**Kick-off: robot lawn mower with edge trimmer**

Our customer supplies and services machines for councils and sports clubs. Their grounds staff want a battery mower that works alone, without a buried boundary wire, and also trims along paths. Plan for 3,000 a year.

**Work**
- At least 750 m² an hour, with cutting height adjustable from 25 to 90 mm.
- On one side, trim at least 180 mm beyond the wheels. The trimmer must give way when it strikes a post.
- Climb 30° grass banks and keep driving over uneven ground.
- Turn round in a dead end 1.6 m wide without tearing the turf.
- 36 V supply, 250 W average draw, at least one hour per charge.

**Size**
- At most 920 mm long, 340 mm high and 31 kg.
- Pass a 1,000 mm gate with the trimmer in place.

**Charging dock (existing)**
- It meets the mower's rear with two contacts 64 mm apart and 144 mm above the ground, at up to 42 V and 17 A.

**Surroundings and safety**
- Outdoors all season, in rain, and hosed down after work: IP56.
- IEC 60335-2-107 applies. Lifting the mower, bumping it or pressing stop must stop the blades. Stop must still work if one of its channels fails.
- It must not run away on a 20° bank when stopped or without supply.

**Service**
- Grounds staff change batteries and blades. Dealers change a wheel. None of this may open the sealed electronics.

We mould plastics, die-cast aluminium, and press, cut and fold sheet. We turn, mill, weld and paint, and assemble boards. Regular suppliers do sintering, gear cutting, forging, extrusion, sand and investment casting, rubber, springs, foam, blow moulding and thermoforming.

# The design

## What a 30° bank asks

At the 31 kg limit the mower weighs 304 N. Climbing takes 304 × sin 30° = 152 N. Rolling in grass adds about 0.1 × 304 × cos 30° = 26 N, so the wheels must push 178 N. The tyres then need a grip of 178 / 263 = 0.68.

For one wheel I take half of 28 kg with a shock factor of three: 137 × 3 ≈ 410 N.

The area target sets width times speed. A 430 mm cut at 0.6 m/s gives 929 m²/h, or 836 with a tenth of overlap.

## Choosing the layout

| Question | Option | Result |
|---|---|---|
| Driven wheels | Two, with castors | Steady pull at most 2 × 5.7 / 0.10 = 114 N; fails |
| | **Four** | 95 + 114 = 209 N |
| Wheel mounting | Rigid | With one rear wheel in the air, 152 N remain; fails |
| | **Sprung one by one** | All four keep driving |
| Turning | Skid steering | Tyres slide sideways and tear turf |
| | **Steered rear wheels** | Tyres roll through the turn |
| Cutting | One 430 mm disc | Its pan would be 450 mm long; the tunnel between the tub's bays has 399 |
| | **Two discs** | Pan 320 mm long |

The front tyres are 240 mm across, the rear ones 200, which leaves room for steering above them. Wheelbase is 520 mm and track 551.

A sealed tub forms the frame. It has a low bay at each end and a tunnel between them for the deck. Batteries sit in the rear bay behind a hatch. The satellite antenna lies under the top panel and cameras look out of visor, nose and pods, to do without a boundary wire.

## One motor for wheels and discs

A frameless 70 mm motor gives 0.75 N·m. In a wheel, a 12-tooth pinion drives three idlers inside a 96-tooth ring: 8 to 1, or about 5.7 N·m after losses. Each idler carries 5.7 / 0.048 / 3 = 40 N at its teeth. Acetal runs there without oil; wear in the warm hub and the 15 N·m peak are to be tested.

The same motor drives each disc directly at 2,600 rpm. Six motors a mower make 18,000 like housings a year, which justifies good dies.

The hollow axle is held 45 mm from the tyre's middle. Under 410 N it bends with 18.5 N·m, or about 120 MPa at its flats, roughly half the yield of 303 stainless. Side force at the tread, 120 mm from the axle, can add to that and is to be worked out.

## Springs and steering

Each arm swings 7° down and 6° up, which gives the wheel 32 mm. The spring acts 48 mm above the pin and the wheel 140.5 mm outboard. The left springs give 98 N as fitted, and so carry 98 × 48 / 140.5 = 33 N of body at each wheel. The right side also carries the trimmer, so its springs are 43 mm long when free instead of 40.5.

To pivot about the middle of the front axle, the rear wheels turn to atan(520 / 275.5) = 62°, in opposite directions. The lock is 65°.

The kingpin stands over the tyre's middle, so only scrubbing resists it: 137 N × 0.8 × about 28 mm = 3.1 N·m. A 1.8 N·m worm gear motor through 18 and 54 teeth gives about 5. The worm holds the angle without current.

## A deck that rides up

The disc centres are 210 mm apart across the mower and staggered by 80. The blade circles, 220 mm across, overlap by 10 mm in width, so a straight run leaves no strip. Their centres are 225 mm apart, so the blades miss each other. Without the stagger they would collide.

Two links carry the deck as a parallelogram. A screw motor lifts a lever, and the front link only rests on it, so the deck can ride up over a bump. Near the top, a deck of about 3 kg asks 29 × 150 / 58 = 75 N at the rod; the motor gives 120 N. The screw locks itself.

The pan's wall ends 7 mm below the blades. Narrow notches in front let grass in, and a slotted guard covers each outer flank.

## Trimmer, bumper and stop

The line reaches 105 mm from a spindle 437 mm off the middle. The arm folds back 70° against a 1.3 N·m spring, so about 13 N at the spindle moves it.

The bumper has 12 mm of travel and switches after 2.4. From 0.25 m/s it needs 0.25² / (2 × 0.0096) = 3.3 m/s² to stop in the rest. Delay, at 2.5 mm for each 10 ms, and slopes are still to be worked in. The cameras slow the mower to that speed near obstacles.

The stop button has two magnets and two Hall switches near each end, one for each channel. A press on one end tips it about the far post. With the rim 4 mm down there, the inner switch has had 4 × 71 / 106 = 2.7 mm of travel and the outer 4 × 96 / 106 = 3.6; they need 2.0. At the far end no magnet comes down more than 4 × 13 / 106 = 0.5 mm, so a single switch at each end would leave one channel closed. Each channel opens its own switch in the drive supply.

## Pieces and processes

| Pieces | Material | Process and what it asks |
|---|---|---|
| Tub, lid, hatch, deck pan, side guards | PP-GF30 | Moulded; draft, rounded inside corners |
| Shell, nose, pod covers, mudguards | ASA | Moulded; shell wall 2.6 mm |
| Bumper | PC-ABS | Moulded; ribs inside |
| Rims, discs | PA6-GF30 | Moulded; rims' bearing seats bored |
| Carriers, arms, knuckles, drums, motor housings | A380 | Die-cast; drafted walls, fits machined |
| Tyres | Natural rubber | Pressed and cured; glued on |
| Axles, kingpins, lift rod | 303 stainless | Turned, then milled |
| Ring and steering gears | Sintered steel | Pressed; no undercuts along the axis |
| Pinion shafts | 42CrMo4 | Turned, hobbed, hardened |
| Deck links and their brackets | DC01 | Stamped, folded, zinc plated |
| Lift lever | S235 | Laser-cut, zinc plated |
| Blades | 420 stainless | Stamped, hardened, ground |
| Flat gaskets | Foam | Die-cut |

Motors, bearings, shaft seals, batteries, cameras, antenna, plugs and trimmer spool are bought.

## Leads, assembly and service

A 5 mm lead enters each wheel through the axle's 6.5 mm bore. At the rear it runs along the knuckle and loops to a clip under the pod, which leaves slack for steering. Leads for wheels, discs and trimmer end in sealed plugs on the tub.

Motors, wheels and steering pods are built first. The tub gets its boards and lift, then links, trimmer, deck, nose, carriers and wheels. Batteries, lid and shell follow.

A wheel comes off with two screws and its plug; at the rear, two cable ties and the lead's clip must be undone as well. Four screws open the battery hatch, and each blade has one screw from below. The lid stays shut for all three.

## Check against the brief

| Target | Verdict |
|---|---|
| 750 m²/h | Met on long runs: 836 with overlap, before time for turns, which may take 10% of the hour; their share is to be tested |
| Cut 25–90 mm | Met: 20–100 |
| Trim 180 mm beyond wheels | Met: 224 |
| Trimmer gives way | Partly met: the arm folds 70°, but a post within about 110 mm of the tyres meets the fixed bracket or the folded guard. On that side the bumper must reach about 120 mm farther out, so that such a post stops the mower first. Its guides stand only 180 mm apart, so how it takes a blow that far out is to be worked out; tight turns are to be tested |
| 30° bank | Drive met: 209 N for 178; grip to be tested. A sharp foot steeper than about 24° touches the bumper; how round a foot must be is to be tested too |
| Uneven ground | Met within 32 mm of wheel travel |
| 1.6 m dead end | Met: a pod's corner sweeps about 1.4 m |
| No torn turf | To be tested |
| 36 V | Met |
| 250 W | To be tested |
| One hour | To be tested: 288 Wh / 250 W = 69 min on paper |
| 920 × 340 mm | Met: 830 × 305 |
| 31 kg | To be weighed: 28 estimated, without the changes asked for here |
| 1,000 mm gate | Met: 883 over the trimmer guard |
| Dock | Met for place as drawn: contacts 64 mm apart, 144 up. The body sinks about 2 mm for each kilogram added, so the springs must be set anew after weighing; heat at 17 A is to be tested |
| IP56, IEC 60335-2-107 | To be tested, once the trimmer's base has a shaft seal in its open 10 mm hole and a gasket under the can. The line's guard spans only 74°, so a foot can reach the line; a fuller guard is to be worked out |
| No boundary wire | To be tested: satellite antenna and cameras |
| Lift, bump or stop halts the blades | Partly missed: sensors watch each arm, the front bumper and the button, but nothing feels a blow from the side or behind. The pods, the bumper's ends, the tail and the trimmer guard's rear strike first there, and need contact strips that stop the blades; their shapes and sealed leads are to be worked out, and the rest is to be tested |
| Stop with one failed channel | Met for a press on the middle or an end, by the sum above: two switches in series in the supply, and each channel is felt near both ends of the button. A press on a corner or a long edge also tips it fore and aft, and is to be tested |
| No runaway on 20° | Missed: it creeps |
| Service without opening electronics | Met for blades and wheels; missed for batteries, whose hatch opens into the same sealed room as the boards. The packs need a closed, vented box of their own, with sealed leads; the hatch opening leaves only 2.7 mm on each side of them, so its room is to be worked out |

Two weak spots must change; the other two stay open:
- There is no friction brake. Shorted windings only resist motion, so a stopped mower creeps on a 20° bank, at an estimated 0.1 m/s. The four hubs need spring-applied brakes that hold 304 × sin 20° = 104 N without current; their room and draw are to be worked out.
- An unseen blow at full speed ends on the bumper's rubber buffers, with perhaps 2 kN. The bumper needs a soft face that gives 30 mm, to take 31 × 0.6² / 2 = 5.6 J at about 190 N on average. Some 45 mm deep, it makes the mower 875 mm long, and must sit high enough to meet a bank's foot no sooner than the bumper does now. A foam that yields to a narrow post at 190 N is far stiffer against a wall, so its make-up is to be worked out.
- The trimmer cuts at a fixed 47.5 mm. It leaves a strip 117 mm wide between line and discs for the next pass. The customer is to be asked whether edges may stand at that height; if not, the head must follow the deck.
- At the lowest cut, the guard screws' heads are only 7.5 mm above the ground. If they catch in tests, the guard needs flatter ones.

The model that follows has none of these changes yet. All of them hold up its release: each mends a danger or a plain term of the brief.

design.py (build123d, millimetres) builds the pieces and their assembly, and ends with product, the parts list, where each made piece names the folder of its shop programs. Its other words: bodies: what moves as one, the first standing still; joins: how the copies of a body hold; joints: a tree, each at 0 in the pose drawn; stops: copies that meet at the end of a range; loops: pins that close a linkage; couples: gears, screws, belts and cables; rolls: how it runs on the floor; springs: their two ends; cables: drawn only; order: each copy with the way it comes from, and how far; show: about six seconds of the product at work; along: threaded on before the wire is fixed; yearly: how many are made in a year; spec: the ratings, loads, sizes and flows of such a product; drives: what moves each axis; tolerances: datums, sizes and fits that matter, by piece. Part 1 of 5:

FILE: design.py
"""Robot lawn mower: four sprung hub drives, rear steering, a floating twin-disc deck and an edge trimmer."""

import math
from functools import cache

from build123d import *


def polar(radius, degrees, centre=(0, 0)):
    return centre[0] + radius * math.cos(math.radians(degrees)), centre[1] + radius * math.sin(math.radians(degrees))


def slope(length, degrees):
    return abs(length) * math.tan(math.radians(degrees))


def around(radius, count, first=0):
    return [polar(radius, first + 360 * k / count) for k in range(count)]


def paired(places):
    return [(side * x, y) for x, y in places for side in (1, -1)]


def both(half):
    """A whole outline from its +x half."""
    return [*half, *[(-p[0], *p[1:]) for p in half[::-1] if p[0]]]


def oblong(u0, u1, v0, v1, r=0):
    return [(u0, v0, r), (u1, v0, r), (u1, v1, r), (u0, v1, r)]


# Running gear. The nose points to -y; "left" is the mower's own left, +x.
FRONT_Y = -230  # front axle
REAR_Y = 290  # rear axle and kingpins
HALF_TRACK = 275.5
FRONT_R = 120  # front tyre, over the lugs
REAR_R = 100  # rear tyre
TYRE_W = 84
PIVOT_X, PIVOT_Z = 135, 112  # swing arms' pins
DROOP, BUMP = 7, 6  # swing of an arm
STEER = 65  # lock each way
DRAFT, SHUT_OFF = 1.5, 4  # lean of a moulded wall, and of an edge where the halves of a mould shut on each other
PILOT_42, PILOT_29 = 3.3, 2.3  # holes for the thread-forming screws
LEAD_IN = 0.5  # chamfer at the mouth of a fit
COVE = 1.5  # radius in the inside corners of a moulding
INSERTS = {4: (5.6, 8), 5: (6.4, 9.5), 6: (8, 12.7)}  # heat-set inserts by thread: hole and length
CENTRE = [(0, 0)]

# Shell: three level contours from the nose to the tail (+x half), a crowned roof and a wavy lower rim.
SHELL_RINGS = {
    150: [(0, -388), (60, -383), (106, -364), (135, -330), (171, -258), (200, -170), (226, -70), (238, 30), (224, 135), (176, 208), (132, 275), (128, 362), (98, 411), (0, 421)],
    215: [(0, -351), (58, -347), (101, -329), (125, -297), (156, -238), (187, -160), (216, -66), (227, 30), (213, 132), (166, 204), (122, 273), (120, 358), (93, 404), (0, 413)],
    312: [(0, -270), (55, -267), (95, -257), (113, -232), (136, -190), (166, -130), (194, -55), (202, 30), (188, 126), (146, 196), (108, 268), (104, 340), (80, 378), (0, 388)],
}
SHELL_WALL = 2.6
ROOF_Y, ROOF_Z, ROOF_R = -215, 305, 4500  # crest of the roof, and its radius along the mower
ROOF_HALF, SHOULDER_FALL = 92, 19  # flat of the roof; slope of the shoulders in degrees
CHEEK = [(130, -232, 283), (205, -70, 269), (97, -222, 305)]  # facet over each lamp
RIM = [(-420, 157), (-335, 157, 80), (-255, 185, 80), (-175, 218, 80), (-125, 237, 50), (-70, 237, 60), (10, 218, 80), (160, 218, 80), (225, 205, 80), (440, 205)]
VISOR_GAP = [(0, -366), (58, -361.5, 90), (97, -340, 26), (103, -258, 4), (62, -281, 70), (0, -284)]  # opening, seen from above
VISOR, VISOR_BACK = [(66, 185, 30), (105, 203, 20), (109.5, 306)], -255  # seen from the front; its brow runs on under the shell's roof
VISOR_WALL, BOND = 2.4, 0.1
HEAD_Y, HEAD = -345, [(42, 227, 6), (56, 263, 6), (54, 272.5, 5)]  # camera head, at its face
GATE_ROOM = 0.5  # beside the edge of a glass or panel, for the stub of its gate
HEAD_ROOT = [(46, 224.5, 7), (60, 272, 7), (58, 295, 6)]
PLINTH_Y, PLINTH = -356, [(52, 194, 3), (43, 220, 4)]  # under the head, for the range finder
CAMERA_Z, CAMERA_BOSS_X, CAMERA_BACK = 251, 69, -294
LENS = [(-233, 278.5, 0.6), (-226, 273.5, 2), (-165, 264, 6), (-126, 245, 3), (-78, 257, 5), (-72, 266, 1.5)]  # seen from the side
LAMP_GAP = [(-158, 268, 1), (-126, 251, 2), (-90, 259, 2), (-90, 263, 1)]
VENT = [(-226, 269, 1.5), (-204, 250, 6), (-148, 239, 2), (-142, 246, 2), (-170, 260, 6)]
LAMP_AT, LAMP_TURN, LAMP_Z, LAMP_PITCH = (168, -118), 70, 258, 30  # lamp board
PANEL = oblong(-81, 81, -246, 212, 14)
PANEL_T, PLUG_D = 2.2, 10.5
SHELL_GATE, SHELL_GATE_D = (0, -15), 8  # the sprue is drilled out under the panel
SHELL_SCREWS, WELL_Z = paired([(69, -200), (69, 10), (69, 195)]), 250
KEY_Y, KEY_PITCH, KEY_Z = 192, 17, 267  # five keys, and the top of their board
KEYS = [(k * KEY_PITCH, KEY_Y) for k in range(-2, 3)]
KEY_BOARD, DISPLAY_Y = oblong(-53, 53, 122, 204, 3), 152
DISPLAY_GLASS = oblong(-41, 41, DISPLAY_Y - 22, DISPLAY_Y + 22, 3)
KEY_SCREWS = paired([(48, 127), (48, KEY_Y)])
KEYPAD, KEY_GAP = oblong(-44.5, 44.5, KEY_Y - 9, KEY_Y + 9, 2), oblong(-40.7, 40.7, KEY_Y - 5.7, KEY_Y + 5.7, 3)  # the mat, and the shell's window for its keys
KEY_LAND, KEY_BEAD, KEY_SQUEEZE = 280.4, 1.2, 0.3  # a level land round the window presses on the mat's bead
STOP = oblong(-64, 64, 223, 271, 9)
STOP_Y, STOP_TOP, STOP_FLOOR, STOP_TRAVEL, STOP_PLAY = 247, 295, 268, 4, 1.2
STOP_POSTS, STOP_MAGNETS, STOP_FOOT = paired([(42, STOP_Y)]), paired([(29, STOP_Y), (54, STOP_Y)]), 256  # both channels near each end, so that a press on one end works both
STOP_MAGNET_Z = STOP_FLOOR + STOP_TRAVEL + 0.2
RAIN, RAIN_Z = paired([(7, 322)]), 270.5  # rain electrodes

# Nose and bumper
NOSE_FOOT = [(62, -374, 80), (104, -355, 40), (121, -322, 40), (124, -268)]
NOSE_BRIM = [(63, -384, 80), (113, -360, 40), (139, -318, 40), (160, -268)]
NOSE_Z, NOSE_TOP, NOSE_WALL = 97, 186, 3
NOSE_BAND, BAND_STEP = 133, 0.8  # the band under the shell's rim stands proud
NOSE_SCREWS = paired([(27, -292), (75, -276)])
EYE_W, EYE_Z, EYE_H, EYE_Y = 56, 126, 25, -384  # depth camera in the nose
EYE_SCREWS = paired([(20, -354)])
BUMPER_PLAN = [(104, -415, 60), (128, -411.5, 60), (322, -401), (322, -330)]
BUMPER_FACE = [(118, 64.5, 3), (126, 69, 3), (313, 70, 5), (313, 103, 8), (292, 118, 8)]
BUMPER_END = [(290, -402.7, 118), (270, -403.8, 68), (313, -395, 103)]  # facet at each end
BUMPER_BACK = [(104, -394), (135, -374), (200, -374), (226, -386), (340, -386), (340, -300)]  # 36 before the lugs; a blow on a corner takes 29
BUMPER_WALL, BUMPER_TRAVEL, BUMPER_RIBS = 3, 12, (155, 195, 235, 265)
GUIDES, GUIDE_FACE, LUG_FACE, LUG_DEPTH = paired([(90, 90)]), -384, -354, 20
GUIDE_SLOT = oblong(-4.95, 4.95, -4.4, 4.4, 4.2)  # loose sideways, so that a blow on a corner rocks the bumper onto one buffer
BUMPER_BUFFERS, STOP_PAD_D, STOP_PAD_L = paired([(70, 90)]), 12, 8
BUMPER_STOP_Y = GUIDE_FACE + STOP_PAD_L + BUMPER_TRAVEL
STRUT_X, STRUT_Y = 50.5, -260.2  # the stops' ribs run back to the front carrier and butt on it before a cross wall
BUMPER_SWITCHES, FINGER_Z = paired([(48, -368)]), 86  # a finger holds a magnet under each; it leaves the switch after 2.4 of travel
BUMPER_MAGNETS = [(x, y + 2) for x, y in BUMPER_SWITCHES]

# Tyres
LUG, LUG_W, LUG_L, LUG_FLANK = 5.5, 15, 9, 20  # height, top, and the lean of a lug's leading face
TYRE_ROWS = {FRONT_R: 28, REAR_R: 24}
RIM_R = {FRONT_R: 100, REAR_R: 83}

# Axle carriers and swing arms; an arm's sizes run from its pin.
CARRIER_Z, TUB_Z = 80, 100  # carrier's underside; tub's underside
CARRIER_END, CARRIER_HALF, TOWER_X, TOWER_TOP = 120, 30, 99, 174
CARRIER_BOLTS, CARRIER_PEGS = paired([(74, -15), (74, 15)]), paired([(25, 0)])
NOTCH_X, NOTCH_Z = 110, CARRIER_Z + 5  # a lift sensor's lead leaves under the fork's cheek, where the side wall is deep
CARRIER_NOTCHES = [oblong(x - 2, x + 2, -CARRIER_HALF - 1, CARRIER_HALF + 1) for x in (-NOTCH_X, NOTCH_X)]
CARRIER_POCKETS = [oblong(x0, x1, -25.5, 25.5, 4) for x0, x1 in ((-CARRIER_END + 2.6, -52), (-49, -1.5), (1.5, 49), (52, CARRIER_END - 2.6))]
ARM_HALF = 22.2  # over the pivot's faces
SPRING_UP, SEAT_X, TAIL_MAGNET = 48, -4, -21  # spring's axis and seat on an arm; the lift sensor's magnet
FRONT_ARM = [(-11.7, -28, 1), (-5.5, -28, 2), (-5, -8), (8, -4.5), (94, -4.5, 3), (94, 24, 14), (80, 43, 20), (42, 53, 60), (8, 62, 6), (SEAT_X, 62, 3), (SEAT_X, 9), (-11, 2)]
FRONT_ARM_WINDOW = [(2.5, 14, 2), (15, 1.4, 4), (88, 1.4, 2), (88, 22, 9), (76, 37.5, 15), (41, 47.5, 55), (7, 56, 2), (2.5, 56, 2)]
ARM_WEB, ARM_PORT = 3, oblong(38, 76, 3, 14.5, 4)  # the web that closes the arm, and the wheel plug's way through it
AXLE_FACE, AXLE_GRIP, AXLE_SCREW = 45, 23, 56.5  # from the tyre's middle: axle boss, its length, its screws
AXLE_SEAT, AXLE_CORE = (12, 10.05), oblong(-4.7, 4.7, -5.7, 5.7, 4.4)  # broached: diameter and across the flats; as cast
NECK_BACK = [(-11.7, -28), (-11, 10, 6), (-4.6, 24, 6), (SEAT_X + 0.3, 64, 20), (11, 103, 30), (35, 127, 20), (86, 128)]  # rear arm
NECK_BELLY = [(86, 114.5), (47, 112, 30), (31, 88, 30), (18, 38, 30), (13, -6, 12), (3, -28)]
NECK_WALL, NECK_ROOT = 5.5, 21.5  # half the width of its buttress on the pod
ARM_RIB, ARM_RIB_TOP = 4.5, 240  # a rear arm's ribs: width at the root, and top
NECK_GRID, NECK_GRID_X = (16, 17.5), 220  # two crosses of ribs in the neck take the twist of the wheel's pull: the pitch of their joints, and the first
NECK_POCKETS = [[(0.25, -0.75), (0.25, 0.75), (1, 0)], [(1, 0), (2, 1), (3, 0), (2, -1)], [(3, 0), (4, 1), (8, 1), (8, -1), (4, -1)],
                *[[(i, j), (i + 1, 0), (i + 2, j)] for i in (0, 2) for j in (-1, 1)]]  # between the ribs, in pitches

# Steering pods; outlines in the product's frame, on the left side.
POD_Z, POD_SEAM, POD_TOP = 225, 258, 290
POD_FOOT = [(216.4, 243, 8), (291, 241, 10), (305, 258, 10), (305, 327, 20), (277, 397.3, 14), (216.4, 397.3, 8)]
POD_WAIST = [(216, 238, 8), (297, 235, 10), (317.5, 256, 10), (317.5, 330, 20), (283, 398, 14), (216, 398, 8)]
POD_CROWN = [(216.7, 247, 8), (282, 245, 9), (290, 258, 9), (290, 326, 18), (270, 393, 13), (216.7, 395.5, 8)]
POD_WALL, COVER_WALL = 2.6, 2.2
BUTTRESS = [(REAR_Y + y, z) for y, z in both([(NECK_ROOT, POD_Z), (NECK_ROOT + slope(POD_SEAM - POD_Z, SHUT_OFF), POD_SEAM)])]  # seen from the side
POD_GAP, POD_FOAM = 1, 1.5  # the gasket as squeezed and as cut
POD_SCREWS, POD_POST = [(240, 257), (273, 352)], 272
POD_WELL = 11.8  # mouth of a screw's well; it narrows to 8.7 at the head
POD_GLAND, LEAD_CLIP, CLIP_POST = (216.2, 372, 243), (222.5, 350), 237  # the pod's only opening; the clip for the wheel's lead, and its post
SIDE_EYE, SIDE_WAY = (304.3, 246.8, 247), (0.69, -0.67, -0.27)  # side camera, and where it looks
PINION_TEETH, GEAR_TEETH = 18, 54  # steering, module 1
WORM_AT, WORM_Z = (HALF_TRACK - (PINION_TEETH + GEAR_TEETH) / 2, REAR_Y), 254
WORM_SCREWS = [(WORM_AT[0] + x, REAR_Y + y) for x, y in ((-15, -13), (-15, 35), (15, 35))]
POD_RIB = [(217, POD_Z + 1), (266, POD_Z + 1), (266, ARM_RIB_TOP), (250, ARM_RIB_TOP, 30), (217, WORM_Z - 1)]  # one each side of the pinion carries the neck on to the bearing
KING_Z, READER_AT, READER_Z = 221.5, (HALF_TRACK, REAR_Y + 35), 252  # kingpin's bearing; encoder's post
KNUCKLE = [(-68, 87, 6), (-46, 87, 6), (-46, 206.5, 7), (33, 206.5, 4), (33, 219.5, 4), (-50, 219.5, 14), (-68, 196.5, 14)]  # alike on both faces, so one casting serves both sides
KNUCKLE_POCKETS = [[*KNUCKLE[:2], (KNUCKLE[1][0], 224.5, 6), KNUCKLE[-1]], oblong(-30, KNUCKLE[3][0], KNUCKLE[3][1], KNUCKLE[4][1], 4)]  # leg and head; the elbow is closed against twist
ELBOW_CORES, ELBOW_CORE = [(-43.5, 212.5), (-34.5, 212.5)], 5  # they keep its walls even
KING_SEAT, KING_BOSS = (39.98, 17.5), 48  # N7 for a 3203 bearing
KNUCKLE_HALF, KNUCKLE_BOSS, KNUCKLE_TIES = 15, 34, (156, 184)  # two ties hold the wheel's lead in its channel
GUARD_SCREWS, GUARD_FACE = paired([(26, 210.5)]), 23
MUDGUARD = [(-10, 223), (-58, 219, 18), (-90, 190, 40), (-108, 143), (-10, 143)]  # seen from the side
MUDGUARD_HALF, MUDGUARD_BACK = 42, -26
MUDGUARD_EDGE = [(MUDGUARD_BACK, 240), (MUDGUARD_BACK, 203), (-62, 192, 60), (-90, 156), (-130, 153), (-130, 100), (20, 100), (20, 240)]

# Edge trimmer, on the right side
TRIM_Y, FOLD_X, TRIM_X, FOLD = -30, -336, -437, 70
BRACKET_TOP, BRACKET_HALF, ROOF_UNDER = 181, 20, 172  # the last is the tub's floor over the deck
BRACKET_BACK = [(-104, 158), (-105, ROOF_UNDER, 2), (-184, ROOF_UNDER, 6), (-198, BRACKET_TOP, 10), (-372, BRACKET_TOP, 8), (-398.5, 146, 8), (-400, 105)]
BRACKET_BELLY = [(-420, 105), (-305, 105, 20), (-246, 150, 20), (-95, 158)]
BRACKET_BOLTS = [(x, TRIM_Y + y) for x in (-120, -162) for y in (-10, 10)]
SWING_TOP, CAN_TOP, CAN_FOOT, BASE_Z = 198, 166, 80, 72
FOLD_STOP, FOLD_FINGERS = 25, (-19.8, FOLD + 19.8)  # the stop's radius, and the two fingers that meet it
FOLD_HOLE = 3.3  # for the ends of the spring
FOLD_COIL, FOLD_WIRE, FOLD_KINK, FOLD_FLOOR, FOLD_TURNS, FOLD_PITCH = 11.8, 3, 4.5, 157, 9.5, 3.25  # return spring
CAN_SCREWS, BASE_SCREWS, TRIM_MOTOR_SCREWS = [(0, -12), (0, 12)], around(36, 3, 90), around(12.5, 4, 45)
HEAD_R, HEAD_Z, HEAD_TOP, CAP_Z = 30, 45, 67, 34
SHIELD_R, SHIELD_FROM, SHIELD_TO = 127, 112, 186
SHIELD_STEP, SHIELD_EDGE = 152, [(130, 22), (5.5, 22, 4), (-5, 47, 6), (-130, 52), (-130, 0), (130, 0)]  # the skirt's lower edge, seen square to the wall at its step
CAP_TABS = (-50, 50, -130, 130)
LINE_Z, LINE_R, LINE_NOTCH = HEAD_Z + 2.5, 105, (4.3, 4.6)  # the line's level and reach; a notch for each eyelet
SPOOL_PEGS, SPOOL_Z, SPOOL_TOP = [(0, -17), (0, 17)], 42, 59
KNIFE_TURN, KNIFE_Z, KNIFE_SCREWS = 172, 56, [(100, -5), (100, 5)]  # cuts the line to length

TUB_PLAN = both([(91, -305, 14), (91, -180, 20), (180, -90, 25), (180, 122, 25), (91, 200, 20), (91, 378, 14)])
TUB_WALL, SEAL_Z, LID_Z, LID_TOP = 3, 205.7, 208, 234
BAY_FRONT, BAY_REAR = -187, 212  # the deck's tunnel lies between the two low bays
LINK_HOUSE, LINK_ROOF = oblong(-52, 52, -48, 146, 8), 224
DOMES, DOME_ROOF = [(105, -17), (-105, 63)], 208  # room for the blade motors' leads
LID_SCREWS = paired([(45, -314.5), (100.5, -265), (142.3, -141.7), (189.5, -60), (189.5, 45), (141.8, 168.1), (100.5, 290), (83, 386.7)])
LID_DOME = [(-150, 225), (-146, 293, 6), (-76, 293, 12), (-50, 283, 12), (110, 283, 6), (119, 250, 6), (176, 250, 8), (180, 225)]  # seen from the side
LID_SOCKETS, LID_GLAND, VENT_AT = {"stereo": (84, -135), "nose": (-84, -135), "bumper": (84, -105), "keys": (96, 110)}, (-84, -105), (-96, 110)
DOME_SOCKETS = [(x - math.copysign(16, x), y) for x, y in DOMES]
SOCKET_Z, SOCKET_HOLE, PLUG_L = 188, 12.3, 24  # M12 x 1.5; a plug's end stands so far from the wall
SOCKET_SEAT = 0.75  # groove for an O-ring 12 x 1 in a socket's flange
WALL_X = lambda y, z: TUB_PLAN[2 if BAY_FRONT < y < BAY_REAR else 0][0] - slope(SEAL_Z - z, DRAFT)  # the tub's outer side face
SIDE_SOCKETS = {name.format(hand): (side, y) for name, y in (("front {} wheel", -208), ("rear {} wheel", 331), ("front {} arm", -235), ("rear {} arm", 235), ("{} pod", 354))
                for hand, side in (("left", 1), ("right", -1))} | {"trimmer": (-1, 30)}
HATCH, HATCH_Y, HATCH_SCREWS = oblong(-64, 64, 104.6, 181, 2), 386.6, paired([(73, 120), (73, 167)])
HATCH_GAP, HATCH_RIB_X = 1.6, 52  # its closed-cell gasket as squeezed; the two ribs that back the packs
CONTACTS, KEY_SOCKET, PACK_PLUG_Z = paired([(32, 144)]), (0, 122), 120
PACK_W, PACK_L, PACK_H, PACK_X, PACK_Y, PACK_Z = 60, 136, 72, 31.3, 231, 106  # twenty 18650 cells stand in three rows
BOARD_T = 1.6
DRIVER, DRIVER_HOLES = oblong(-27, 27, -40, 40, 2), [(-22, 0), (22, 0)]
DRIVERS = [(34, -243, 120, 180), (-34, -243, 120, 180), (42, 181, 192, 90), (-42, 181, 192, -90), (100, 66, 192, 0), (-85.5, -32, 192, 180), (-141.5, -32, 192, 180)]  # wheels, discs, trimmer: x, y, z, turn
MAIN, MAIN_AT, MAIN_HOLES = oblong(-48, 48, -68, 68, 3), (0, 18, 242), paired([(43, -63), (43, 0), (43, 63)])
VISION, VISION_AT, VISION_HOLES = oblong(-50, 50, -35, 35, 3), (0, -212, 219), paired([(45, -30), (45, 30)])
DRIVER_PLUGS = {"bus": (0, 32), "motor": (0, -32)}  # sockets, on their boards
MAIN_PLUGS = {"front": (-29, -60.5), "right disc": (-9.5, -60.5), "left disc": (10, -60.5), "trimmer": (-29, -46), "rear": (-28.5, 0), "vision": (30, -62.5), "lift": (29.5, -54), "home": (41.5, -54),
              "bumper": (41.5, -46), "front left arm": (30, -46), "front right arm": (20, -46), "rear left arm": (41, 54.5), "rear right arm": (41, 47.5), "keys": (26, 63), "left pod": (24, 54.5), "right pod": (24, 46),
              "left pack": (-23, 61.5), "right pack": (-33, 61.5), "left heat": (-6.5, 54.5), "right heat": (-14.5, 54.5), "dock": (4.5, 62), "safety key": (8, 24.5)}
VISION_PLUGS = {"main": (0, -30), "stereo": (32, -30), "nose": (-32, -30), "antenna": (-44, -16), "left pod": (15.6, -30), "right pod": (-19, -30)}
KEY_PLUGS = {"main": (44, 152), "stop": (0, 176), "rain": (-20, 176), "left lamp": (32, 128), "right lamp": (-32, 128)}
SOM_AT, SOM_SOCKET_X, SOM_H = (21.5, 3), -21.5, 6  # the vision module on its board
LAMP_BOARD = oblong(-20, 20, -8, 8, 2)
ANTENNA_AT, ANTENNA_Z = (0, -204), 247
ANTENNA_SCREWS = [polar(36, turn, ANTENNA_AT) for turn in (90, 210, 330)]

# Deck and lift
CUT, CUT_LOW, CUT_HIGH = 50, 20, 100
DECK_Y, DISCS = 25, [(105, -40), (-105, 40)]
PAN_R, PAN_FOOT, PAN_TOP = 120, -7, 28
COMB = [oblong(x - 2.5, x + 2.5, y - 8, y + 9) for x in range(-140, 61, 11) for y in [x * DISCS[0][1] / DISCS[0][0] - 128]]  # notches in the leading wall lift the grass; no finger passes them
COMB_H = 13
GASKET_R, GASKET_SEAT, GASKET_PLAY, MOTOR_SLEEVE, SHAFT_SEAL = (12, 37), 1, 0.3, 6, 17  # a blade motor's foam gasket in its recess; holes for its screws' sleeves and for its seal
DISC_R, BLADE_R, BLADES, HUB_SCREWS = 96, 84, 6, around(14, 3, 60)
BLADE_L, BLADE_W, BLADE_T, BLADE_EYE, BLADE_GAP = 35, 18, 0.7, 9, 1.1
SKIRT_SCREWS = [polar(123.5, turn) for turn in range(-60, 61, 30)]
SKIRT_R, SKIRT_SPAN, SKIRT_T, SKIRT_SEAT, SKIRT_SLOTS = 92, 66, 4, 2, range(54, 109, 9)  # side guard: inner edge, half its angle, thickness, under a screw's head; slots 5 wide
LINK_L, LINK_Y, LINK_Z, LINK_SPAN, LINK_RISE = 150, -166, 154, 140, 52
PIN_HOLE, BUSH_HOLE, PEEP_HOLE, EAR_HOLE, GASKET_W, GASKET_T = 8.2, 10, 8, 4.6, 4.5, 3
SHEET, LINK_HALF, LINK_WEB, LINK_EYE, LINK_BARE = 2, 41.3, 15, 9, 26
EAR_HALF, EAR_DROP, EAR_W, EAR_SCREWS = 38, 18, 32, [(22, 10), (-22, -10)]
LINK_FALL = lambda cut: math.degrees(math.asin((LINK_Z - cut - PAN_TOP - EAR_DROP) / LINK_L))
DECK_PIN_Y = LINK_Y + LINK_L * math.cos(math.radians(LINK_FALL(CUT)))
PAN_GATE, GATE_HOLE = (0, DECK_PIN_Y + LINK_SPAN - DECK_Y), 10  # the sprue's stub stands in a hole of the rear bracket
ROD_ARM, ROD_D, ROD_L, FLOAT = 58, 14, 99, 12
ROD_Y = LINK_Y + ROD_ARM
ROD_Z = lambda cut: LINK_Z - ROD_ARM * math.tan(math.radians(LINK_FALL(cut)))  # its cross pin
LEVER_T, LIFT_Z, TOWER_FOOT, TOWER_SCREWS = 4, 252, 190, paired([(36, 0)])
NEMA_HOLES = paired([(15.5, -15.5), (15.5, 15.5)])  # NEMA 17 flange
CONTACT_D, CONTACT_H, CONTACT_L, CONTACT_SEAT = 12.5, 2.5, 16, 1.15
CONTACT = [(0, -CONTACT_L), (2.5, -CONTACT_L), (2.5, 0), (CONTACT_D / 2, 0), (CONTACT_D / 2, CONTACT_H - 0.8), (CONTACT_D / 2 - 0.8, CONTACT_H), (0, CONTACT_H)]
DISC_SECTION = [(6.1, 9), (23, 9, 6), (58, BLADE_GAP, 20), (DISC_R - 3, BLADE_GAP, 3), (DISC_R, 8), (DISC_R - 2.6, 8), (DISC_R - 4.6, 4, 1), (58.4, 4, 20), (23.4, 12, 8), (6.1, 12)]
BLADE_BEVEL, BLADE_LAND, BLADE_HOLE = 20, 0.1, 6.2
BLADE_SCREW = [(0, -8.1), (2, -8.1), (2, -BLADE_GAP - 1), (1.55, -BLADE_GAP - 1), (1.55, -BLADE_GAP), (3, -BLADE_GAP), (3, 0), (5.5, 0), (5.5, 1.6), (4.2, 2.6), (0, 2.6)]
HUB_Z, HUB_TOP, HUB_R, HUB_SET = 12, 24, 19, 18
HUB_SECTION = [(5, HUB_Z - 3), (6, HUB_Z - 3), (6, HUB_Z), (HUB_R, HUB_Z), (HUB_R, HUB_TOP), (5, HUB_TOP)]
LINK_SIDE = [(-LINK_EYE, -LINK_EYE, 8), (LINK_L + LINK_EYE, -LINK_EYE, 8), (LINK_L + LINK_EYE, LINK_EYE - 1, 8), (LINK_L - LINK_BARE, LINK_EYE - 1, 1.5), (LINK_L - LINK_BARE, LINK_WEB - 2 * SHEET),
             (LINK_BARE, LINK_WEB - 2 * SHEET), (LINK_BARE, LINK_EYE - 1, 1.5), (-LINK_EYE, LINK_EYE - 1, 8)]
LINK_SLOT, LINK_PEEP = oblong(-8.5, 8.5, 46, 76, 8), ROD_ARM / math.cos(math.radians(LINK_FALL(CUT)))  # ways for the lift rod and for its pin
EAR_SIDE = [(-EAR_W / 2, EAR_DROP - 2 * SHEET), (-EAR_W / 2, 8, 6), (-8, -10, 9), (8, -10, 9), (EAR_W / 2, 8, 6), (EAR_W / 2, EAR_DROP - 2 * SHEET)]
LEVER = [(-9, -9, 8), (16, -9, 20), (40, -7, 20), (96, -7, 6), (96, LINK_WEB - SHEET, 2), (84, LINK_WEB - SHEET, 2), (80, 7, 3), (40, 7, 20), (16, 9, 20), (-9, 9, 8)]
LEVER_SLOT = oblong(ROD_ARM - 3.2, ROD_ARM + 17, -2.6, 2.6, 2.5)
ROD_TOP, ROD_FORK, ROD_FLANGE, ROD_BORE = ROD_L - 7, 18, 9, 56  # from the cross pin
ROD_SECTION = [(0, -7), (ROD_D / 2 - 1.03, -7), (ROD_D / 2 - 0.03, -6), (ROD_D / 2 - 0.03, ROD_TOP - ROD_FLANGE), (11, ROD_TOP - ROD_FLANGE), (11, ROD_TOP), (5.2, ROD_TOP),
               (5.2, ROD_TOP - 11), (4.3, ROD_TOP - 11), (4.3, ROD_TOP - ROD_BORE), (0, ROD_TOP - ROD_BORE)]
CROSS_HOLE, HOME_Y = 4.98, 12  # tight on its dowel; the home switch's face, 1 from the magnet
FORK_W, NUT_SCREWS, NUT_DEPTH, HOME_MAGNET = LEVER_T + 0.3, paired([(8, 0)]), 6.5, [(0, ROD_TOP - ROD_FLANGE / 2)]
ARM_PIN, LINK_PIN = (10, 59.4, 9, 1.15), (8, 2 * LINK_HALF + 0.3, 7, 0.95)  # diameter, grip, groove, its width

# Hub drive, along its axle from the tyre's middle outward
SUN, IDLER, RING, SHIFT = 12, 42, 96, 0.3  # teeth, module 1
IDLER_AT, GEAR_Z, GEAR_W = around((SUN + IDLER) / 2, 3), 15, 8
IDLER_SEAT, IDLER_PLACE = 6.1, 0.05  # the pins' holes in the housing, and their true position there and in the spider
MOTOR_SCREWS, MOTOR_BACK, MOTOR_FACE = around(41, 3, 60), -18, 14
STATOR_R, STATOR_Z, STACK = 35, -6, 10
ROTOR_SEAT, BELL_Z = -1.5, -11  # first 608 bearing; the rotor bell's back
ROTOR_MOUTH, ROTOR_GROOVE = ROTOR_SEAT - 3, (23, 1.1)  # the bearing seat's mouth, and its groove for a circlip DIN 472 22 x 1
AXLE_END, AXLE_COLLAR, AXLE_TIP, AXLE_BORE, AXLE_FLAT = -68, -26, -14.5, 6.5, 5
DRUM_FACE, RING_R, WHEEL_SCREWS, WEB_Z, STUB_Z = 12, 55, around(65, 6), 33, 30.5
RING_KEYS = range(30, 360, 60)
SPIDER_Z, SPIDER_TOP, STUB_HOLE, IDLER_HOLE = 24, 26.5, 11.98, 5.98  # tight on their dowels
STEER_Z, KING_TOP = 20, 36.5  # steering gear's underside and the kingpin's top, over its collar
STATOR_SEAT = [(STATOR_R + 0.53, MOTOR_BACK), (STATOR_R + 0.03, MOTOR_BACK + 0.5), (STATOR_R + 0.03, STATOR_Z + STACK), (34.1, STATOR_Z + STACK)]  # glued
BEARING_SEAT = [(11.4, ROTOR_MOUTH), (10.995, ROTOR_MOUTH + 0.4), (10.995, ROTOR_SEAT + 14), (8.98, ROTOR_SEAT + 14)]  # M7 for two 608 bearings
SHAFT_BACK = [(0, BELL_Z), (3.1, BELL_Z), (3.51, BELL_Z + 0.8), (3.51, ROTOR_SEAT), (3.8, ROTOR_SEAT), (4.002, ROTOR_SEAT + 0.5), (4.002, ROTOR_SEAT + 14), (5, ROTOR_SEAT + 14)]  # knurled in the bell; k5 in the bearings
SUN_SPAN = (GEAR_Z - 0.5, GEAR_Z + GEAR_W + 0.3)
BLADE_SHAFT_END, SHAFT_FLAT, SHAFT_FLAT_W, SHAFT_FLAT_Z = 33, 4.2, 6, MOTOR_FACE + PAN_TOP - HUB_SET
BLADE_SHAFT = [*SHAFT_BACK[:-1], (4.99, ROTOR_SEAT + 14), (4.99, BLADE_SHAFT_END - 0.5), (4.5, BLADE_SHAFT_END), (0, BLADE_SHAFT_END)]
AXLE_SECTION = [(AXLE_BORE / 2, AXLE_END), (5.2, AXLE_END), (5.99, AXLE_END + 1.5), (5.99, AXLE_COLLAR), (8, AXLE_COLLAR), (8, AXLE_COLLAR + 1.5), (7.015, AXLE_COLLAR + 1.5), (7.015, AXLE_TIP - 0.8), (6.6, AXLE_TIP),
                (AXLE_BORE / 2, AXLE_TIP)]  # knurled in the cover
DRUM_SEAT = [(14.4, AXLE_COLLAR), (13.99, AXLE_COLLAR - 0.4), (13.99, AXLE_COLLAR - 8), (11, AXLE_COLLAR - 8), (11, -41.3), (7.2, -41.3)]  # N7 for a 6001 bearing, seal 12 x 22 x 7
RIM_SEAT = [(14.4, STUB_Z), (13.97, STUB_Z + 0.4), (13.97, STUB_Z + 8), (12, STUB_Z + 8)]  # 6001 bearing; bored after moulding
KINGPIN = [(0, -18), (9.4, -18), (9.98, -17.4), (9.98, -16.3), (9.5, -16.3), (9.5, -15), (9.98, -15), (10.015, -14), (10.015, -1), (11, -1), (11, 0), (8.505, 0), (8.505, STEER_Z + GEAR_W), (8.1, STEER_Z + GEAR_W),
           (8.1, STEER_Z + GEAR_W + 1.1), (8.505, STEER_Z + GEAR_W + 1.1), (8.505, KING_TOP - 0.5), (8, KING_TOP), (0, KING_TOP)]  # circlip 20 x 1.2; knurled in the knuckle; 3203 bearing; circlip 17 x 1
KING_FLAT = (7, KING_SEAT[1])  # for the gear: from the axis, and where it begins
ARM_SPRING, BUMPER_SPRING, STOP_SPRING = (2.5, 22, 5, 40.5, 31.4), (1, 13.5, 6, 44, LUG_FACE - GUIDE_FACE), (0.7, 11, 7, 36, STOP_TOP - 2.4 - STOP_FLOOR)
RIGHT_ARM_SPRING = (*ARM_SPRING[:3], 43, ARM_SPRING[4])  # the two on the right carry the trimmer too
FOLD_LEGS, FOLD_FOOT = (6, 1.8), FOLD_FLOOR + 3.7  # the spring's straight ends, down in the bracket and up in the arm; its first coil

# Standard parts
CAP_HEADS = {3: (5.5, 2.5), 4: (7, 3), 5: (8.5, 4), 6: (10, 5)}  # ISO 4762: head, key
PAN_HEADS = {2.9: (5.5, 2.41), 4.2: (8, 3.49)}  # thread-forming screws: head, height
BEARINGS = {"608": (8, 22, 7, 12.5), "6001": (12, 28, 8, 17.1), "3203": (17, 40, 17.5, 25)}  # bore, outside, width, inner ring
BUFFER_D, BUFFER_L = 15, 13
HALL_L, HALL_W, HALL_H = 20, 8, 6  # it senses 1 under its broad face; a magnet 6 x 3 works it from 4.8 away and lets it go at 6.2
WORM_HOLES = [(x, y) for x in (-35, 13) for y in (-15, 15)]
LIFT_SCREW_L = 60

# Where the copies stand
SIDES, UP, DOWN, AHEAD, ASTERN, LEFT, RIGHT = (1, -1), (0, 0, 1), (0, 0, -1), (0, -1, 0), (0, 1, 0), (1, 0, 0), (-1, 0, 0)
FALL, FLIP = LINK_FALL(CUT), Rot(180, 0, 0)
AXLES = [(side, y, r) for y, r in ((FRONT_Y, FRONT_R), (REAR_Y, REAR_R)) for side in SIDES]
WHEELS = [Pos(side * HALF_TRACK, y, r) * Rot(0, 90 * side, 0) for side, y, r in AXLES]
PIVOTS = [Pos(side * PIVOT_X, y, PIVOT_Z) * Rot(0, 0, 90 - 90 * side) for side, y, r in AXLES]
CARRIERS = [Pos(0, y, 0) for y in (FRONT_Y, REAR_Y)]
KINGS = [Pos(side * HALF_TRACK, REAR_Y, 0) * Rot(0, 0, 90 - 90 * side) for side in SIDES]
GUARDS = [Pos(side * HALF_TRACK, REAR_Y, 0) for side in SIDES]
WORMS = [Location(Plane((side * WORM_AT[0], REAR_Y, WORM_Z), x_dir=AHEAD, z_dir=DOWN)) for side in SIDES]
DECK = Pos(0, DECK_Y, CUT)
ROUNDS = [DECK * Rot(0, 0, turn) * Pos(*DISCS[0], 0) for turn in (0, 180)]
MOTORS = WHEELS + [place * Pos(0, 0, PAN_TOP + MOTOR_FACE) * FLIP for place in ROUNDS]
BLADE_PLACES = [place * Rot(0, 0, 360 * k / BLADES) * Pos(BLADE_R, 0, 0) for place in ROUNDS for k in range(BLADES)]
LINK_PINS = [(y + k * LINK_SPAN, z + k * LINK_RISE) for y, z in ((LINK_Y, LINK_Z), (DECK_PIN_Y, CUT + PAN_TOP + EAR_DROP)) for k in (0, 1)]  # two on the tub, two on the deck
EARS = [Pos(0, y, z) * Rot(180 * (k // 2), 0, 0) for k, (y, z) in enumerate(LINK_PINS)]
LINKS = [Pos(0, y, z) * Rot(-FALL, 0, 0) for y, z in LINK_PINS[:2]]
ROD, TOWER = Pos(0, ROD_Y, ROD_Z(CUT)), Pos(0, ROD_Y, 0)
FOLDS, TRIMMER = Pos(FOLD_X, TRIM_Y, 0), Pos(TRIM_X, TRIM_Y, 0)
BOARDS = [Pos(x, y, z) * Rot(0, 0, turn) for x, y, z, turn in DRIVERS]
LAMPS = [Pos(side * LAMP_AT[0], LAMP_AT[1], LAMP_Z - BOARD_T) * Rot(0, 0, 90 + side * (LAMP_TURN - 90) + 90 - 90 * side) for side in SIDES]
WAYS = {name: Location(Plane((side * WALL_X(y, SOCKET_Z), y, SOCKET_Z), x_dir=ASTERN, z_dir=(side, 0, -slope(1, DRAFT)))) for name, (side, y) in SIDE_SOCKETS.items()}  # each on its wall, z outward
WAYS |= {f"{hand} disc": Pos(x, y, DOME_ROOF) * FLIP for hand, (x, y) in zip(("left", "right"), DOME_SOCKETS)} | {name: Pos(x, y, LID_TOP) for name, (x, y) in LID_SOCKETS.items()}
WAYS["safety key"] = Location(Plane((KEY_SOCKET[0], HATCH_Y + 3, KEY_SOCKET[1]), x_dir=LEFT, z_dir=ASTERN))
MOTOR_WAYS = [name for name in WAYS if name.endswith(("wheel", "disc", "trimmer"))]
SIGNAL_WAYS = [name for name in WAYS if name not in MOTOR_WAYS]
POD_LEAN = (POD_FOOT[0][0] - POD_WAIST[0][0]) / (POD_SEAM - POD_Z)
POD_GLANDS = [Location(Plane((side * POD_GLAND[0], *POD_GLAND[1:]), x_dir=ASTERN, z_dir=(-side, 0, -POD_LEAN))) for side in SIDES]
LID_GLANDS = [Pos(x, y, LID_TOP) for x, y in (LID_GLAND, VENT_AT)]
CLIPS = [Pos(x, y, POD_Z) for x, y in paired([LEAD_CLIP])]
KNIFE = TRIMMER * Rot(0, 0, KNIFE_TURN)
SPRING_X, TOWER_SEAT, ARM_SEAT = 99.25 - PIVOT_X, 99.15 - PIVOT_X, SEAT_X  # from an arm's pin


def spot(u, v, w, along):
    """The point u, v of a section that lies at w on the axis `along`."""
    return Vector({"z": (u, v, w), "y": (u, w, v), "x": (w, u, v)}[along])


def bar(a, b, width):
    """The outline of a rib from a to b."""
    across = (Vector(*b) - Vector(*a)).normalized().cross(Vector(0, 0, width / 2))
    return [(p[0] + side * across.X, p[1] + side * across.Y) for p, side in ((a, 1), (b, 1), (b, -1), (a, -1))]


def outline(points, at=0, by=0, along="z"):
    """A sketch through corners (u, v, radius), moved inward by `by`."""
    flat = [Vector(p[0], p[1]) for p in points]
    hand = math.copysign(1, sum(a.cross(b).Z for a, b in zip(flat, flat[1:] + flat[:1])))
    corners = []
    for k, p in enumerate(flat):
        a, b = (p - flat[k - 1]).normalized(), (flat[(k + 1) % len(flat)] - p).normalized()
        p = p + Vector(0, 0, hand).cross(a + b) * (by / (1 + a.dot(b)))
        turn = math.atan2(a.cross(b).Z, a.dot(b))
        r = points[k][2] if len(points[k]) > 2 else 0
        r = r and max(r - by * math.copysign(1, turn * hand), 0.3)
        leg, sag = r * math.tan(abs(turn) / 2), r / math.cos(turn / 2) - r
        corners.append([spot(q.X, q.Y, at, along) for q in ((p - a * leg, p + (b - a).normalized() * sag, p + b * leg) if r else (p,))])
    edges = []
    for here, there in zip(corners, corners[1:] + corners[:1]):
        edges += [Edge.make_three_point_arc(*here)] if len(here) > 1 else []
        edges.append(Edge.make_line(here[-1], there[0]))
    return Face(Wire(edges))


def pad(points, start, end, by=0, lean=0, along="z", to=None, mode=Mode.ADD):
    """Feature: an outline drawn from start to end, its sides leaning in by `lean` degrees, or running to the outline `to`."""
    sketch = outline(points, start, by, along)
    if lean or to:
        return loft([sketch, outline(to or points, end, by + slope(end - start, lean), along)], ruled=True, mode=mode)
    return extrude(sketch, amount=abs(end - start), dir=spot(0, 0, end - start, along).normalized(), mode=mode)


def pegs(places, d, start, end, lean=0, along="z", mode=Mode.ADD):
    """Feature: round bosses, d across at start."""
    planes = [Plane(spot(u, v, start, along), z_dir=spot(0, 0, end - start, along)) for u, v in places]
    tall = abs(end - start)
    return add([Solid.make_cone(d / 2, d / 2 - slope(tall, lean), tall, p) if lean else Solid.make_cylinder(d / 2, tall, p) for p in planes], mode=mode)


def bores(places, d, start, end, lean=0, along="z"):
    return pegs(places, d, start, end, lean, along, Mode.SUBTRACT)


def cores(places, d, start, end, along="z"):
    """Feature: moulded holes, which narrow from their mouths at start."""
    return bores(places, d, start, end, 0.6, along)


def lead_in(places, d, mouth, way, along="z"):
    """Feature: the chamfer of a bore that runs the `way` (1 or -1) from its mouth."""
    return bores(places, d + 4 * LEAD_IN, mouth - way * LEAD_IN, mouth + 2 * way * LEAD_IN, 45, along)


def spin(profile, mode=Mode.ADD):
    """Feature: a section (radius, z, corner radius) revolved about z."""
    return revolve(outline(profile, along="y"), Axis.Z, mode=mode)


def creases(part, hollow=False, least=30):
    """The edges where the surface turns by `least` degrees or more: the outside corners, or the hollow ones."""
    sides, found = {}, []
    for face in part.faces():
        for edge in face.edges():
            sides.setdefault(edge, []).append(face)
    for edge, faces in sides.items():
        a, b = (face.normal_at(edge @ 0.5) for face in (faces[0], faces[-1]))
        if a.get_angle(b) > least and (a.cross(edge % 0.5).dot(b) > 0) == hollow:
            found.append(edge)
    return ShapeList(found)


def other_hand(piece):
    with BuildPart() as twin:
        add(piece)
        mirror(about=Plane.YZ, mode=Mode.REPLACE)
    return twin.part


def contour(level, by):
    """One level of the shell, `by` inside its surface."""
    levels = list(SHELL_RINGS)
    k = levels.index(level)
    low, high = levels[max(k - 1, 0)], levels[min(k + 1, len(levels) - 1)]
    ends = [Vector(70, 0), Vector(-90, 0)]
    curve = lambda points, way: Edge.make_spline(points, [way * e for e in ends], parameters=list(range(len(points))), scale=False)
    points = [Vector(x, y, level) for x, y in SHELL_RINGS[level]]
    moved = []
    for i, (p, a, b) in enumerate(zip(points, SHELL_RINGS[low], SHELL_RINGS[high])):
        run = ends[i > 0] if p.X == 0 else (p - points[i - 1]).normalized() + (points[i + 1] - p).normalized()
        inward = Vector(0, 0, 1).cross(run).normalized()
        moved.append(p + inward * by * math.hypot(1, (Vector(*b) - Vector(*a)).dot(inward) / (high - low)))
    return Face(Wire([curve(moved, 1), curve([Vector(-p.X, p.Y, p.Z) for p in moved], -1)]))


@cache
def flanks(by):
    with BuildPart() as body:
        loft([contour(level, by) for level in SHELL_RINGS])
    return body.part


@cache
def roof(by):
    """All that lies `by` under the roof and shoulders."""
    fall = slope(270 - ROOF_HALF, SHOULDER_FALL)
    section = outline(both([(270, ROOF_Z - 230), (270, ROOF_Z - fall), (ROOF_HALF, ROOF_Z, 40)]), ROOF_Y, by, "y")
    section = Face(Wire([edge if edge.geom_type == GeomType.LINE else Edge.make_spline([edge @ (k / 4) for k in range(5)]) for edge in section.edges()]))
    axis = Axis((0, ROOF_Y, ROOF_Z - ROOF_R), (-1, 0, 0))
    with BuildPart() as body:
        revolve(section.rotate(axis, -3), axis, 12.5)
    return body.part


@cache
def shell_body(by):
    a, b, c = map(Vector, CHEEK)
    up = (b - a).cross(c - a).normalized()
    with BuildPart() as body:
        add(flanks(by))
        add(roof(by), mode=Mode.INTERSECT)
        if by >= SHELL_WALL:
            fillet(creases(body.part).filter_by_position(Axis.Z, 200, ROOF_Z), COVE)
        for side in (1, -1):
            foot = a - up * by
            split(bisect_by=Plane((side * foot.X, foot.Y, foot.Z), z_dir=(side * up.X, up.Y, up.Z)), keep=Keep.BOTTOM)
    return body.part


def under_rim(lift=0, mode=Mode.SUBTRACT):
    pad([(RIM[0][0], 20), *[(p[0], p[1] + lift, *p[2:]) for p in RIM], (RIM[-1][0], 20)], -300, 300, along="x", mode=mode)


@cache
def shell_dents(by):
    """The top panel's seat, the screw wells and the stop button's pocket, grown by `by`."""
    with BuildPart() as dents:
        pad(PANEL, 270, 312, -GATE_ROOM - by)
        add(roof(PANEL_T + BOND + by), mode=Mode.SUBTRACT)
        pegs(SHELL_SCREWS, 10 + 2 * by, WELL_Z + SHELL_WALL - by, 310, -1)
        with BuildPart() as pocket:
            pad(STOP, STOP_FLOOR - by, 300, -STOP_PLAY - by, -DRAFT)
            fillet(pocket.edges().group_by(Axis.Z)[0], STOP_PLAY + by)
        pad(oblong(-14, 14, RAIN[0][1] - 7, RAIN[0][1] + 7, 6.5), RAIN_Z - by, 290, -by, -8)
    return dents.part


def lamp_screws(side):
    return [(side * x, y) for x, y in (polar(way * LAMP_PITCH / 2, LAMP_TURN, LAMP_AT) for way in (1, -1))]


def shell_windows(mode=Mode.SUBTRACT):
    pad(both(VISOR_GAP), 180, 312, lean=-1, mode=mode)
    pad(oblong(-38, 38, DISPLAY_Y - 19, DISPLAY_Y + 19, 2), 278, 300, lean=-1, mode=mode)
    pad(KEY_GAP, KEY_LAND, 300, lean=-1, mode=mode)


def shell_ports(side, mode=Mode.SUBTRACT):
    """The lamp's window and the vent under it."""
    pad(LAMP_GAP, side * 150, side * 215, lean=-0.5, along="x", mode=mode)
    pad(VENT, side * 115, side * 215, by=0.4, lean=-0.5, along="x", mode=mode)


@cache
def make_shell():
    with BuildPart() as shell:
        add(shell_body(0))
        with BuildPart(mode=Mode.SUBTRACT) as room:
            add(shell_body(SHELL_WALL))
            pad(oblong(-260, 260, -420, 440), 140, 154)
            add(shell_dents(SHELL_WALL), mode=Mode.SUBTRACT)
            under_roof = creases(room.part).filter_by_position(Axis.Z, STOP_FLOOR, ROOF_Z).filter_by_position(Axis.X, -ROOF_HALF, ROOF_HALF)
            fillet(under_roof.filter_by_position(Axis.Y, PANEL[0][1] - 5, STOP[2][1] + 10), COVE)  # round the seat, the wells and the pocket
            bores(KEY_SCREWS, 6, KEY_Z, 300, -1)
            pad(KEYPAD, KEY_LAND, 300, -0.6, -1, mode=Mode.SUBTRACT)
            bores(STOP_POSTS, 13.2, STOP_FOOT, STOP_FLOOR, -1)
            bores(RAIN, 6.4, RAIN_Z - 8, RAIN_Z, -1)
        under_rim()
        add(shell_dents(0), mode=Mode.SUBTRACT)
        pad(oblong(-1, 1, RAIN[0][1] - 5, RAIN[0][1] + 5), RAIN_Z - 1, RAIN_Z + 3, lean=3)  # parts the electrodes
        shell_windows()
        shell_ports(1)
        shell_ports(-1)
        with BuildPart():
            pegs(lamp_screws(1) + lamp_screws(-1), 6, LAMP_Z, 300, -1)
            add(shell_body(SHELL_WALL / 2), mode=Mode.INTERSECT)
        bores(SHELL_SCREWS, 4.6, WELL_Z - 1, WELL_Z + 4)
        bores([SHELL_GATE], SHELL_GATE_D, 285, ROOF_Z)
        cores(STOP_POSTS, 9.1, STOP_FOOT, STOP_FLOOR + 1)  # loose: a press on one end rocks the button 2.2 degrees, and it has 4
        bores(RAIN, PILOT_29, RAIN_Z - 9, RAIN_Z + 1)
        cores(KEY_SCREWS, PILOT_29, KEY_Z, KEY_Z + 14)
        cores(lamp_screws(1) + lamp_screws(-1), PILOT_29, LAMP_Z, LAMP_Z + 9.5)
    return shell.part


def make_top_panel():
    with BuildPart() as panel:
        pad(PANEL, 270, 312)
        add(roof(0), mode=Mode.INTERSECT)
        add(roof(PANEL_T), mode=Mode.SUBTRACT)
        pad(DISPLAY_GLASS, 270, 312, -GATE_ROOM, mode=Mode.SUBTRACT)
        for x, y in KEYS:
            pad(oblong(x - 6, x + 6, y - 5, y + 5, 2.5), 270, 312, mode=Mode.SUBTRACT)
        bores(SHELL_SCREWS, PLUG_D, 270, 312)  # the driver's way to the shell's screws
    return panel.part


def make_display_glass():
    with BuildPart() as glass:
        pad(DISPLAY_GLASS, 270, 312)
        add(roof(0), mode=Mode.INTERSECT)
        add(roof(PANEL_T), mode=Mode.SUBTRACT)
    return glass.part


@cache
def visor_body(by):
    with BuildPart() as body:
        add(shell_body(SHELL_WALL + BOND + by))
        pad(oblong(-140, 140, -400, -225), 170, 308, mode=Mode.INTERSECT)
        pad(both(HEAD), HEAD_Y + by, -262, by, along="y", to=both(HEAD_ROOT))
        pad(both(PLINTH), PLINTH_Y + by, -325, by, -2, "y")
        if not by:
            fillet(creases(body.part, hollow=True), VISOR_WALL / 2)
        if by == VISOR_WALL:
            fillet([edge for edge in creases(body.part) if edge.center().Z > PLINTH[0][1] and edge.center().Y < HEAD_Y + by + 1 and edge.geom_type != GeomType.BSPLINE], VISOR_WALL / 2)
    return body.part

def make_visor():
    with BuildPart() as visor:
        add(visor_body(0))
        pad(both(VISOR), -400, VISOR_BACK, along="y", mode=Mode.INTERSECT)
        with BuildPart(mode=Mode.SUBTRACT):
            add(visor_body(VISOR_WALL))
            bores(paired([(CAMERA_BOSS_X, CAMERA_Z)]), 6, CAMERA_BACK, -330, -1, "y")
        pad(both(HEAD), HEAD_Y - 1, HEAD_Y + 4, 6, along="y", mode=Mode.SUBTRACT)
        pad(oblong(-39, 39, 205, 216, 2), PLINTH_Y - 1, PLINTH_Y + 1, lean=3, along="y", mode=Mode.SUBTRACT)
        pad(oblong(-31, 31, 207, 213, 2), PLINTH_Y, PLINTH_Y + 4, lean=1, along="y", mode=Mode.SUBTRACT)  # the range finder's own glass closes this window
        cores(paired([(CAMERA_BOSS_X, CAMERA_Z)]), PILOT_29, CAMERA_BACK, CAMERA_BACK - 11, "y")
    return visor.part


def make_camera_frame():
    with BuildPart() as frame:
        pad(both(HEAD), HEAD_Y - BOND, HEAD_Y - 2.6, lean=3, along="y")
        pad(both(HEAD), HEAD_Y, HEAD_Y - 3, 3, -1, "y", mode=Mode.SUBTRACT)
    return frame.part


def make_camera_glass():
    with BuildPart() as glass:
        pad(both([(HEAD[0][0] + slope(GATE_ROOM, 21), HEAD[0][1] + GATE_ROOM, HEAD[0][2]), *HEAD[1:]]), HEAD_Y - BOND, HEAD_Y - 2.1, 3.2, 1, "y")
    return glass.part


@cache
def make_left_lens():
    with BuildPart() as lens:
        pad(LENS, 100, 230, along="x")
        add(flanks(-2.5), mode=Mode.INTERSECT)
        add(flanks(-BOND), mode=Mode.SUBTRACT)
        with BuildPart(mode=Mode.SUBTRACT):  # the lit field lies sunk in its rim
            pad(LAMP_GAP, 150, 230, lean=-0.5, along="x")
            add(flanks(-1.8), mode=Mode.SUBTRACT)
    return lens.part


def make_right_lens():
    return other_hand(make_left_lens())


def make_stop_button():
    with BuildPart() as button:
        pad(STOP, STOP_FLOOR + STOP_TRAVEL, STOP_TOP, lean=DRAFT)
        fillet(button.edges().group_by(Axis.Z)[-1], 4)
        with BuildPart(mode=Mode.SUBTRACT) as room:
            pad(STOP, STOP_FLOOR + STOP_TRAVEL, STOP_TOP - 2.4, 2.2, DRAFT)
            fillet(room.edges().group_by(Axis.Z)[-1], 1.8)
        pegs(STOP_POSTS, 7.6, STOP_FOOT, STOP_TOP - 1, -0.5)
        pegs(STOP_MAGNETS, 9, STOP_MAGNET_Z, STOP_TOP - 1, -0.5)
        cores(STOP_POSTS, PILOT_42, STOP_FOOT, STOP_TOP - 3.5)
        cores(STOP_MAGNETS, 6.15, STOP_MAGNET_Z, STOP_MAGNET_Z + 3)
        cores(STOP_MAGNETS, 5.2, STOP_FLOOR, STOP_TOP - 2.4)
    return button.part


def make_keypad():
    top = KEY_LAND + KEY_SQUEEZE - KEY_BEAD
    with BuildPart() as keypad:
        pad(KEYPAD, KEY_Z, top, lean=1)
        pad(KEYPAD, top, top + KEY_BEAD, 0.7, 10)
        pad(KEYPAD, top, top + KEY_BEAD, 2, -10, mode=Mode.SUBTRACT)
        for x, y in KEYS:
            pad(oblong(x - 5.7, x + 5.7, y - 4.7, y + 4.7, 2.3), top - 0.7, 289.5, lean=1)
            pad(oblong(x - 7.5, x + 7.5, y - 6.5, y + 6.5, 1), KEY_Z, top - 0.6, lean=1, mode=Mode.SUBTRACT)  # leaves each key on a thin web
        pegs(KEYS, 6, KEY_Z + 5.5, top - 0.2, -2)  # plungers, 0.4 over the switches
    return keypad.part


def nose_room(by):
    """The nose's hollow, open to the rear, `by` inside its outer faces."""
    longer = lambda half: both([*half[:-1], tuple(b + (b - a) / 4 for a, b in zip(half[-2], half[-1]))])
    with BuildPart() as room:
        pad(longer(NOSE_FOOT), NOSE_Z, NOSE_TOP, by, to=longer(NOSE_BRIM))
        split(bisect_by=Plane.XY.offset(NOSE_Z + by), keep=Keep.TOP)
        if by == NOSE_WALL:
            fillet(room.edges().group_by(Axis.Z)[0].sort_by(Axis.Y)[:-1], COVE)
    return room.part


@cache
def nose_body():
    with BuildPart() as body:
        pad(both(NOSE_FOOT), NOSE_Z, NOSE_TOP, to=both(NOSE_BRIM))
        with BuildPart():
            pad(both(NOSE_FOOT), NOSE_Z, NOSE_TOP, -BAND_STEP, to=both(NOSE_BRIM))
            pad(oblong(-200, 200, -400, NOSE_FOOT[-1][1]), NOSE_BAND, NOSE_TOP, mode=Mode.INTERSECT)
    return body.part


def eye_notch(mode=Mode.SUBTRACT):
    pad(oblong(-EYE_W / 2 - 0.4, EYE_W / 2 + 0.4, -400, -365), EYE_Z, 170, lean=-1, mode=mode)


def guide_slots(ahead=0, mode=Mode.SUBTRACT):
    for x, z in GUIDES:
        pad([(x + u, z + v, r) for u, v, r in GUIDE_SLOT], LUG_FACE - ahead, LUG_FACE + LUG_DEPTH, -slope(ahead, 0.6), 0.6, "y", mode=mode)


def make_nose():
    with BuildPart() as nose:
        add(nose_body())
        add(nose_room(NOSE_WALL), mode=Mode.SUBTRACT)
        under_rim(-3, Mode.INTERSECT)
        eye_notch()
        pegs(EYE_SCREWS, 6.4, EYE_Z, NOSE_Z + 1, -1)
        cores(EYE_SCREWS, PILOT_29, EYE_Z, EYE_Z - 12)
        cores(EYE_SCREWS, 3.6, NOSE_Z, EYE_Z - 14)
        pad(oblong(-STRUT_X - 14, STRUT_X + 14, NOSE_FOOT[-1][1] - 1, STRUT_Y), NOSE_Z, NOSE_Z + NOSE_WALL)  # the floor runs on over the ribs
        for x, z in BUMPER_BUFFERS:  # the bumper's stops, each on three ribs
            pad(oblong(x - 9, x + 9, BUMPER_STOP_Y, BUMPER_STOP_Y + 2.8), NOSE_Z + 1, z - 7.2, lean=0.6)
            butt = math.copysign(STRUT_X, x)
            pad(oblong(butt - 10, butt + 10, STRUT_Y - 2.8, STRUT_Y), NOSE_Z, z - 7.2, lean=0.6)
            for rib in (-7, 0, 7):
                pad(bar((x + rib, BUMPER_STOP_Y + 1.5), (butt + rib, STRUT_Y - 1.5), 2.2), NOSE_Z + 1, z - 6.7, lean=0.6)
        fillet(creases(nose.part, hollow=True).filter_by_position(Axis.Z, NOSE_Z - 0.1, NOSE_Z + 0.1), 1)
        for x, z in GUIDES:
            pad(oblong(x - 7.8, x + 7.8, LUG_FACE, LUG_FACE + LUG_DEPTH, 1), NOSE_Z + 1, z - 7.2, lean=0.6)
        guide_slots()
        bores(NOSE_SCREWS, 4.6, NOSE_Z, NOSE_Z + NOSE_WALL)
        bores([(0, -335)], 11, NOSE_Z, NOSE_Z + NOSE_WALL)  # the bumper switches' plug, and the drain
    return nose.part


@cache
def bumper_body(by):
    front = BUMPER_PLAN[0][1]
    a, b, c = map(Vector, BUMPER_END)
    out = (b - a).cross(c - a).normalized()
    with BuildPart() as body:
        pad(both(BUMPER_PLAN), 50, 130, by)
        for side in (1, -1):
            foot = a - out * by
            split(bisect_by=Plane((side * foot.X, foot.Y, foot.Z), z_dir=(side * out.X, out.Y, out.Z)), keep=Keep.BOTTOM)
        pad(oblong(-126, 126, 40, 90, by), front - 1.5 + by, front + 13 + by, -by / 2, along="y", to=oblong(-112, 112, 40, 63, by), mode=Mode.SUBTRACT)  # chin
        if by == BUMPER_WALL:
            fillet(creases(body.part, least=10).filter_by_position(Axis.Z, 51, 129).filter_by_position(Axis.X, -300, 300), 2)
        pad(both([(x, z, r + by) for x, z, r in BUMPER_FACE]), -345, front - 5, by - 0.5, DRAFT, "y", mode=Mode.INTERSECT)
        if by == BUMPER_WALL:
            fillet([edge for edge in creases(body.part) if edge.bounding_box().max.Y < BUMPER_BACK[3][1]], COVE)
    return body.part
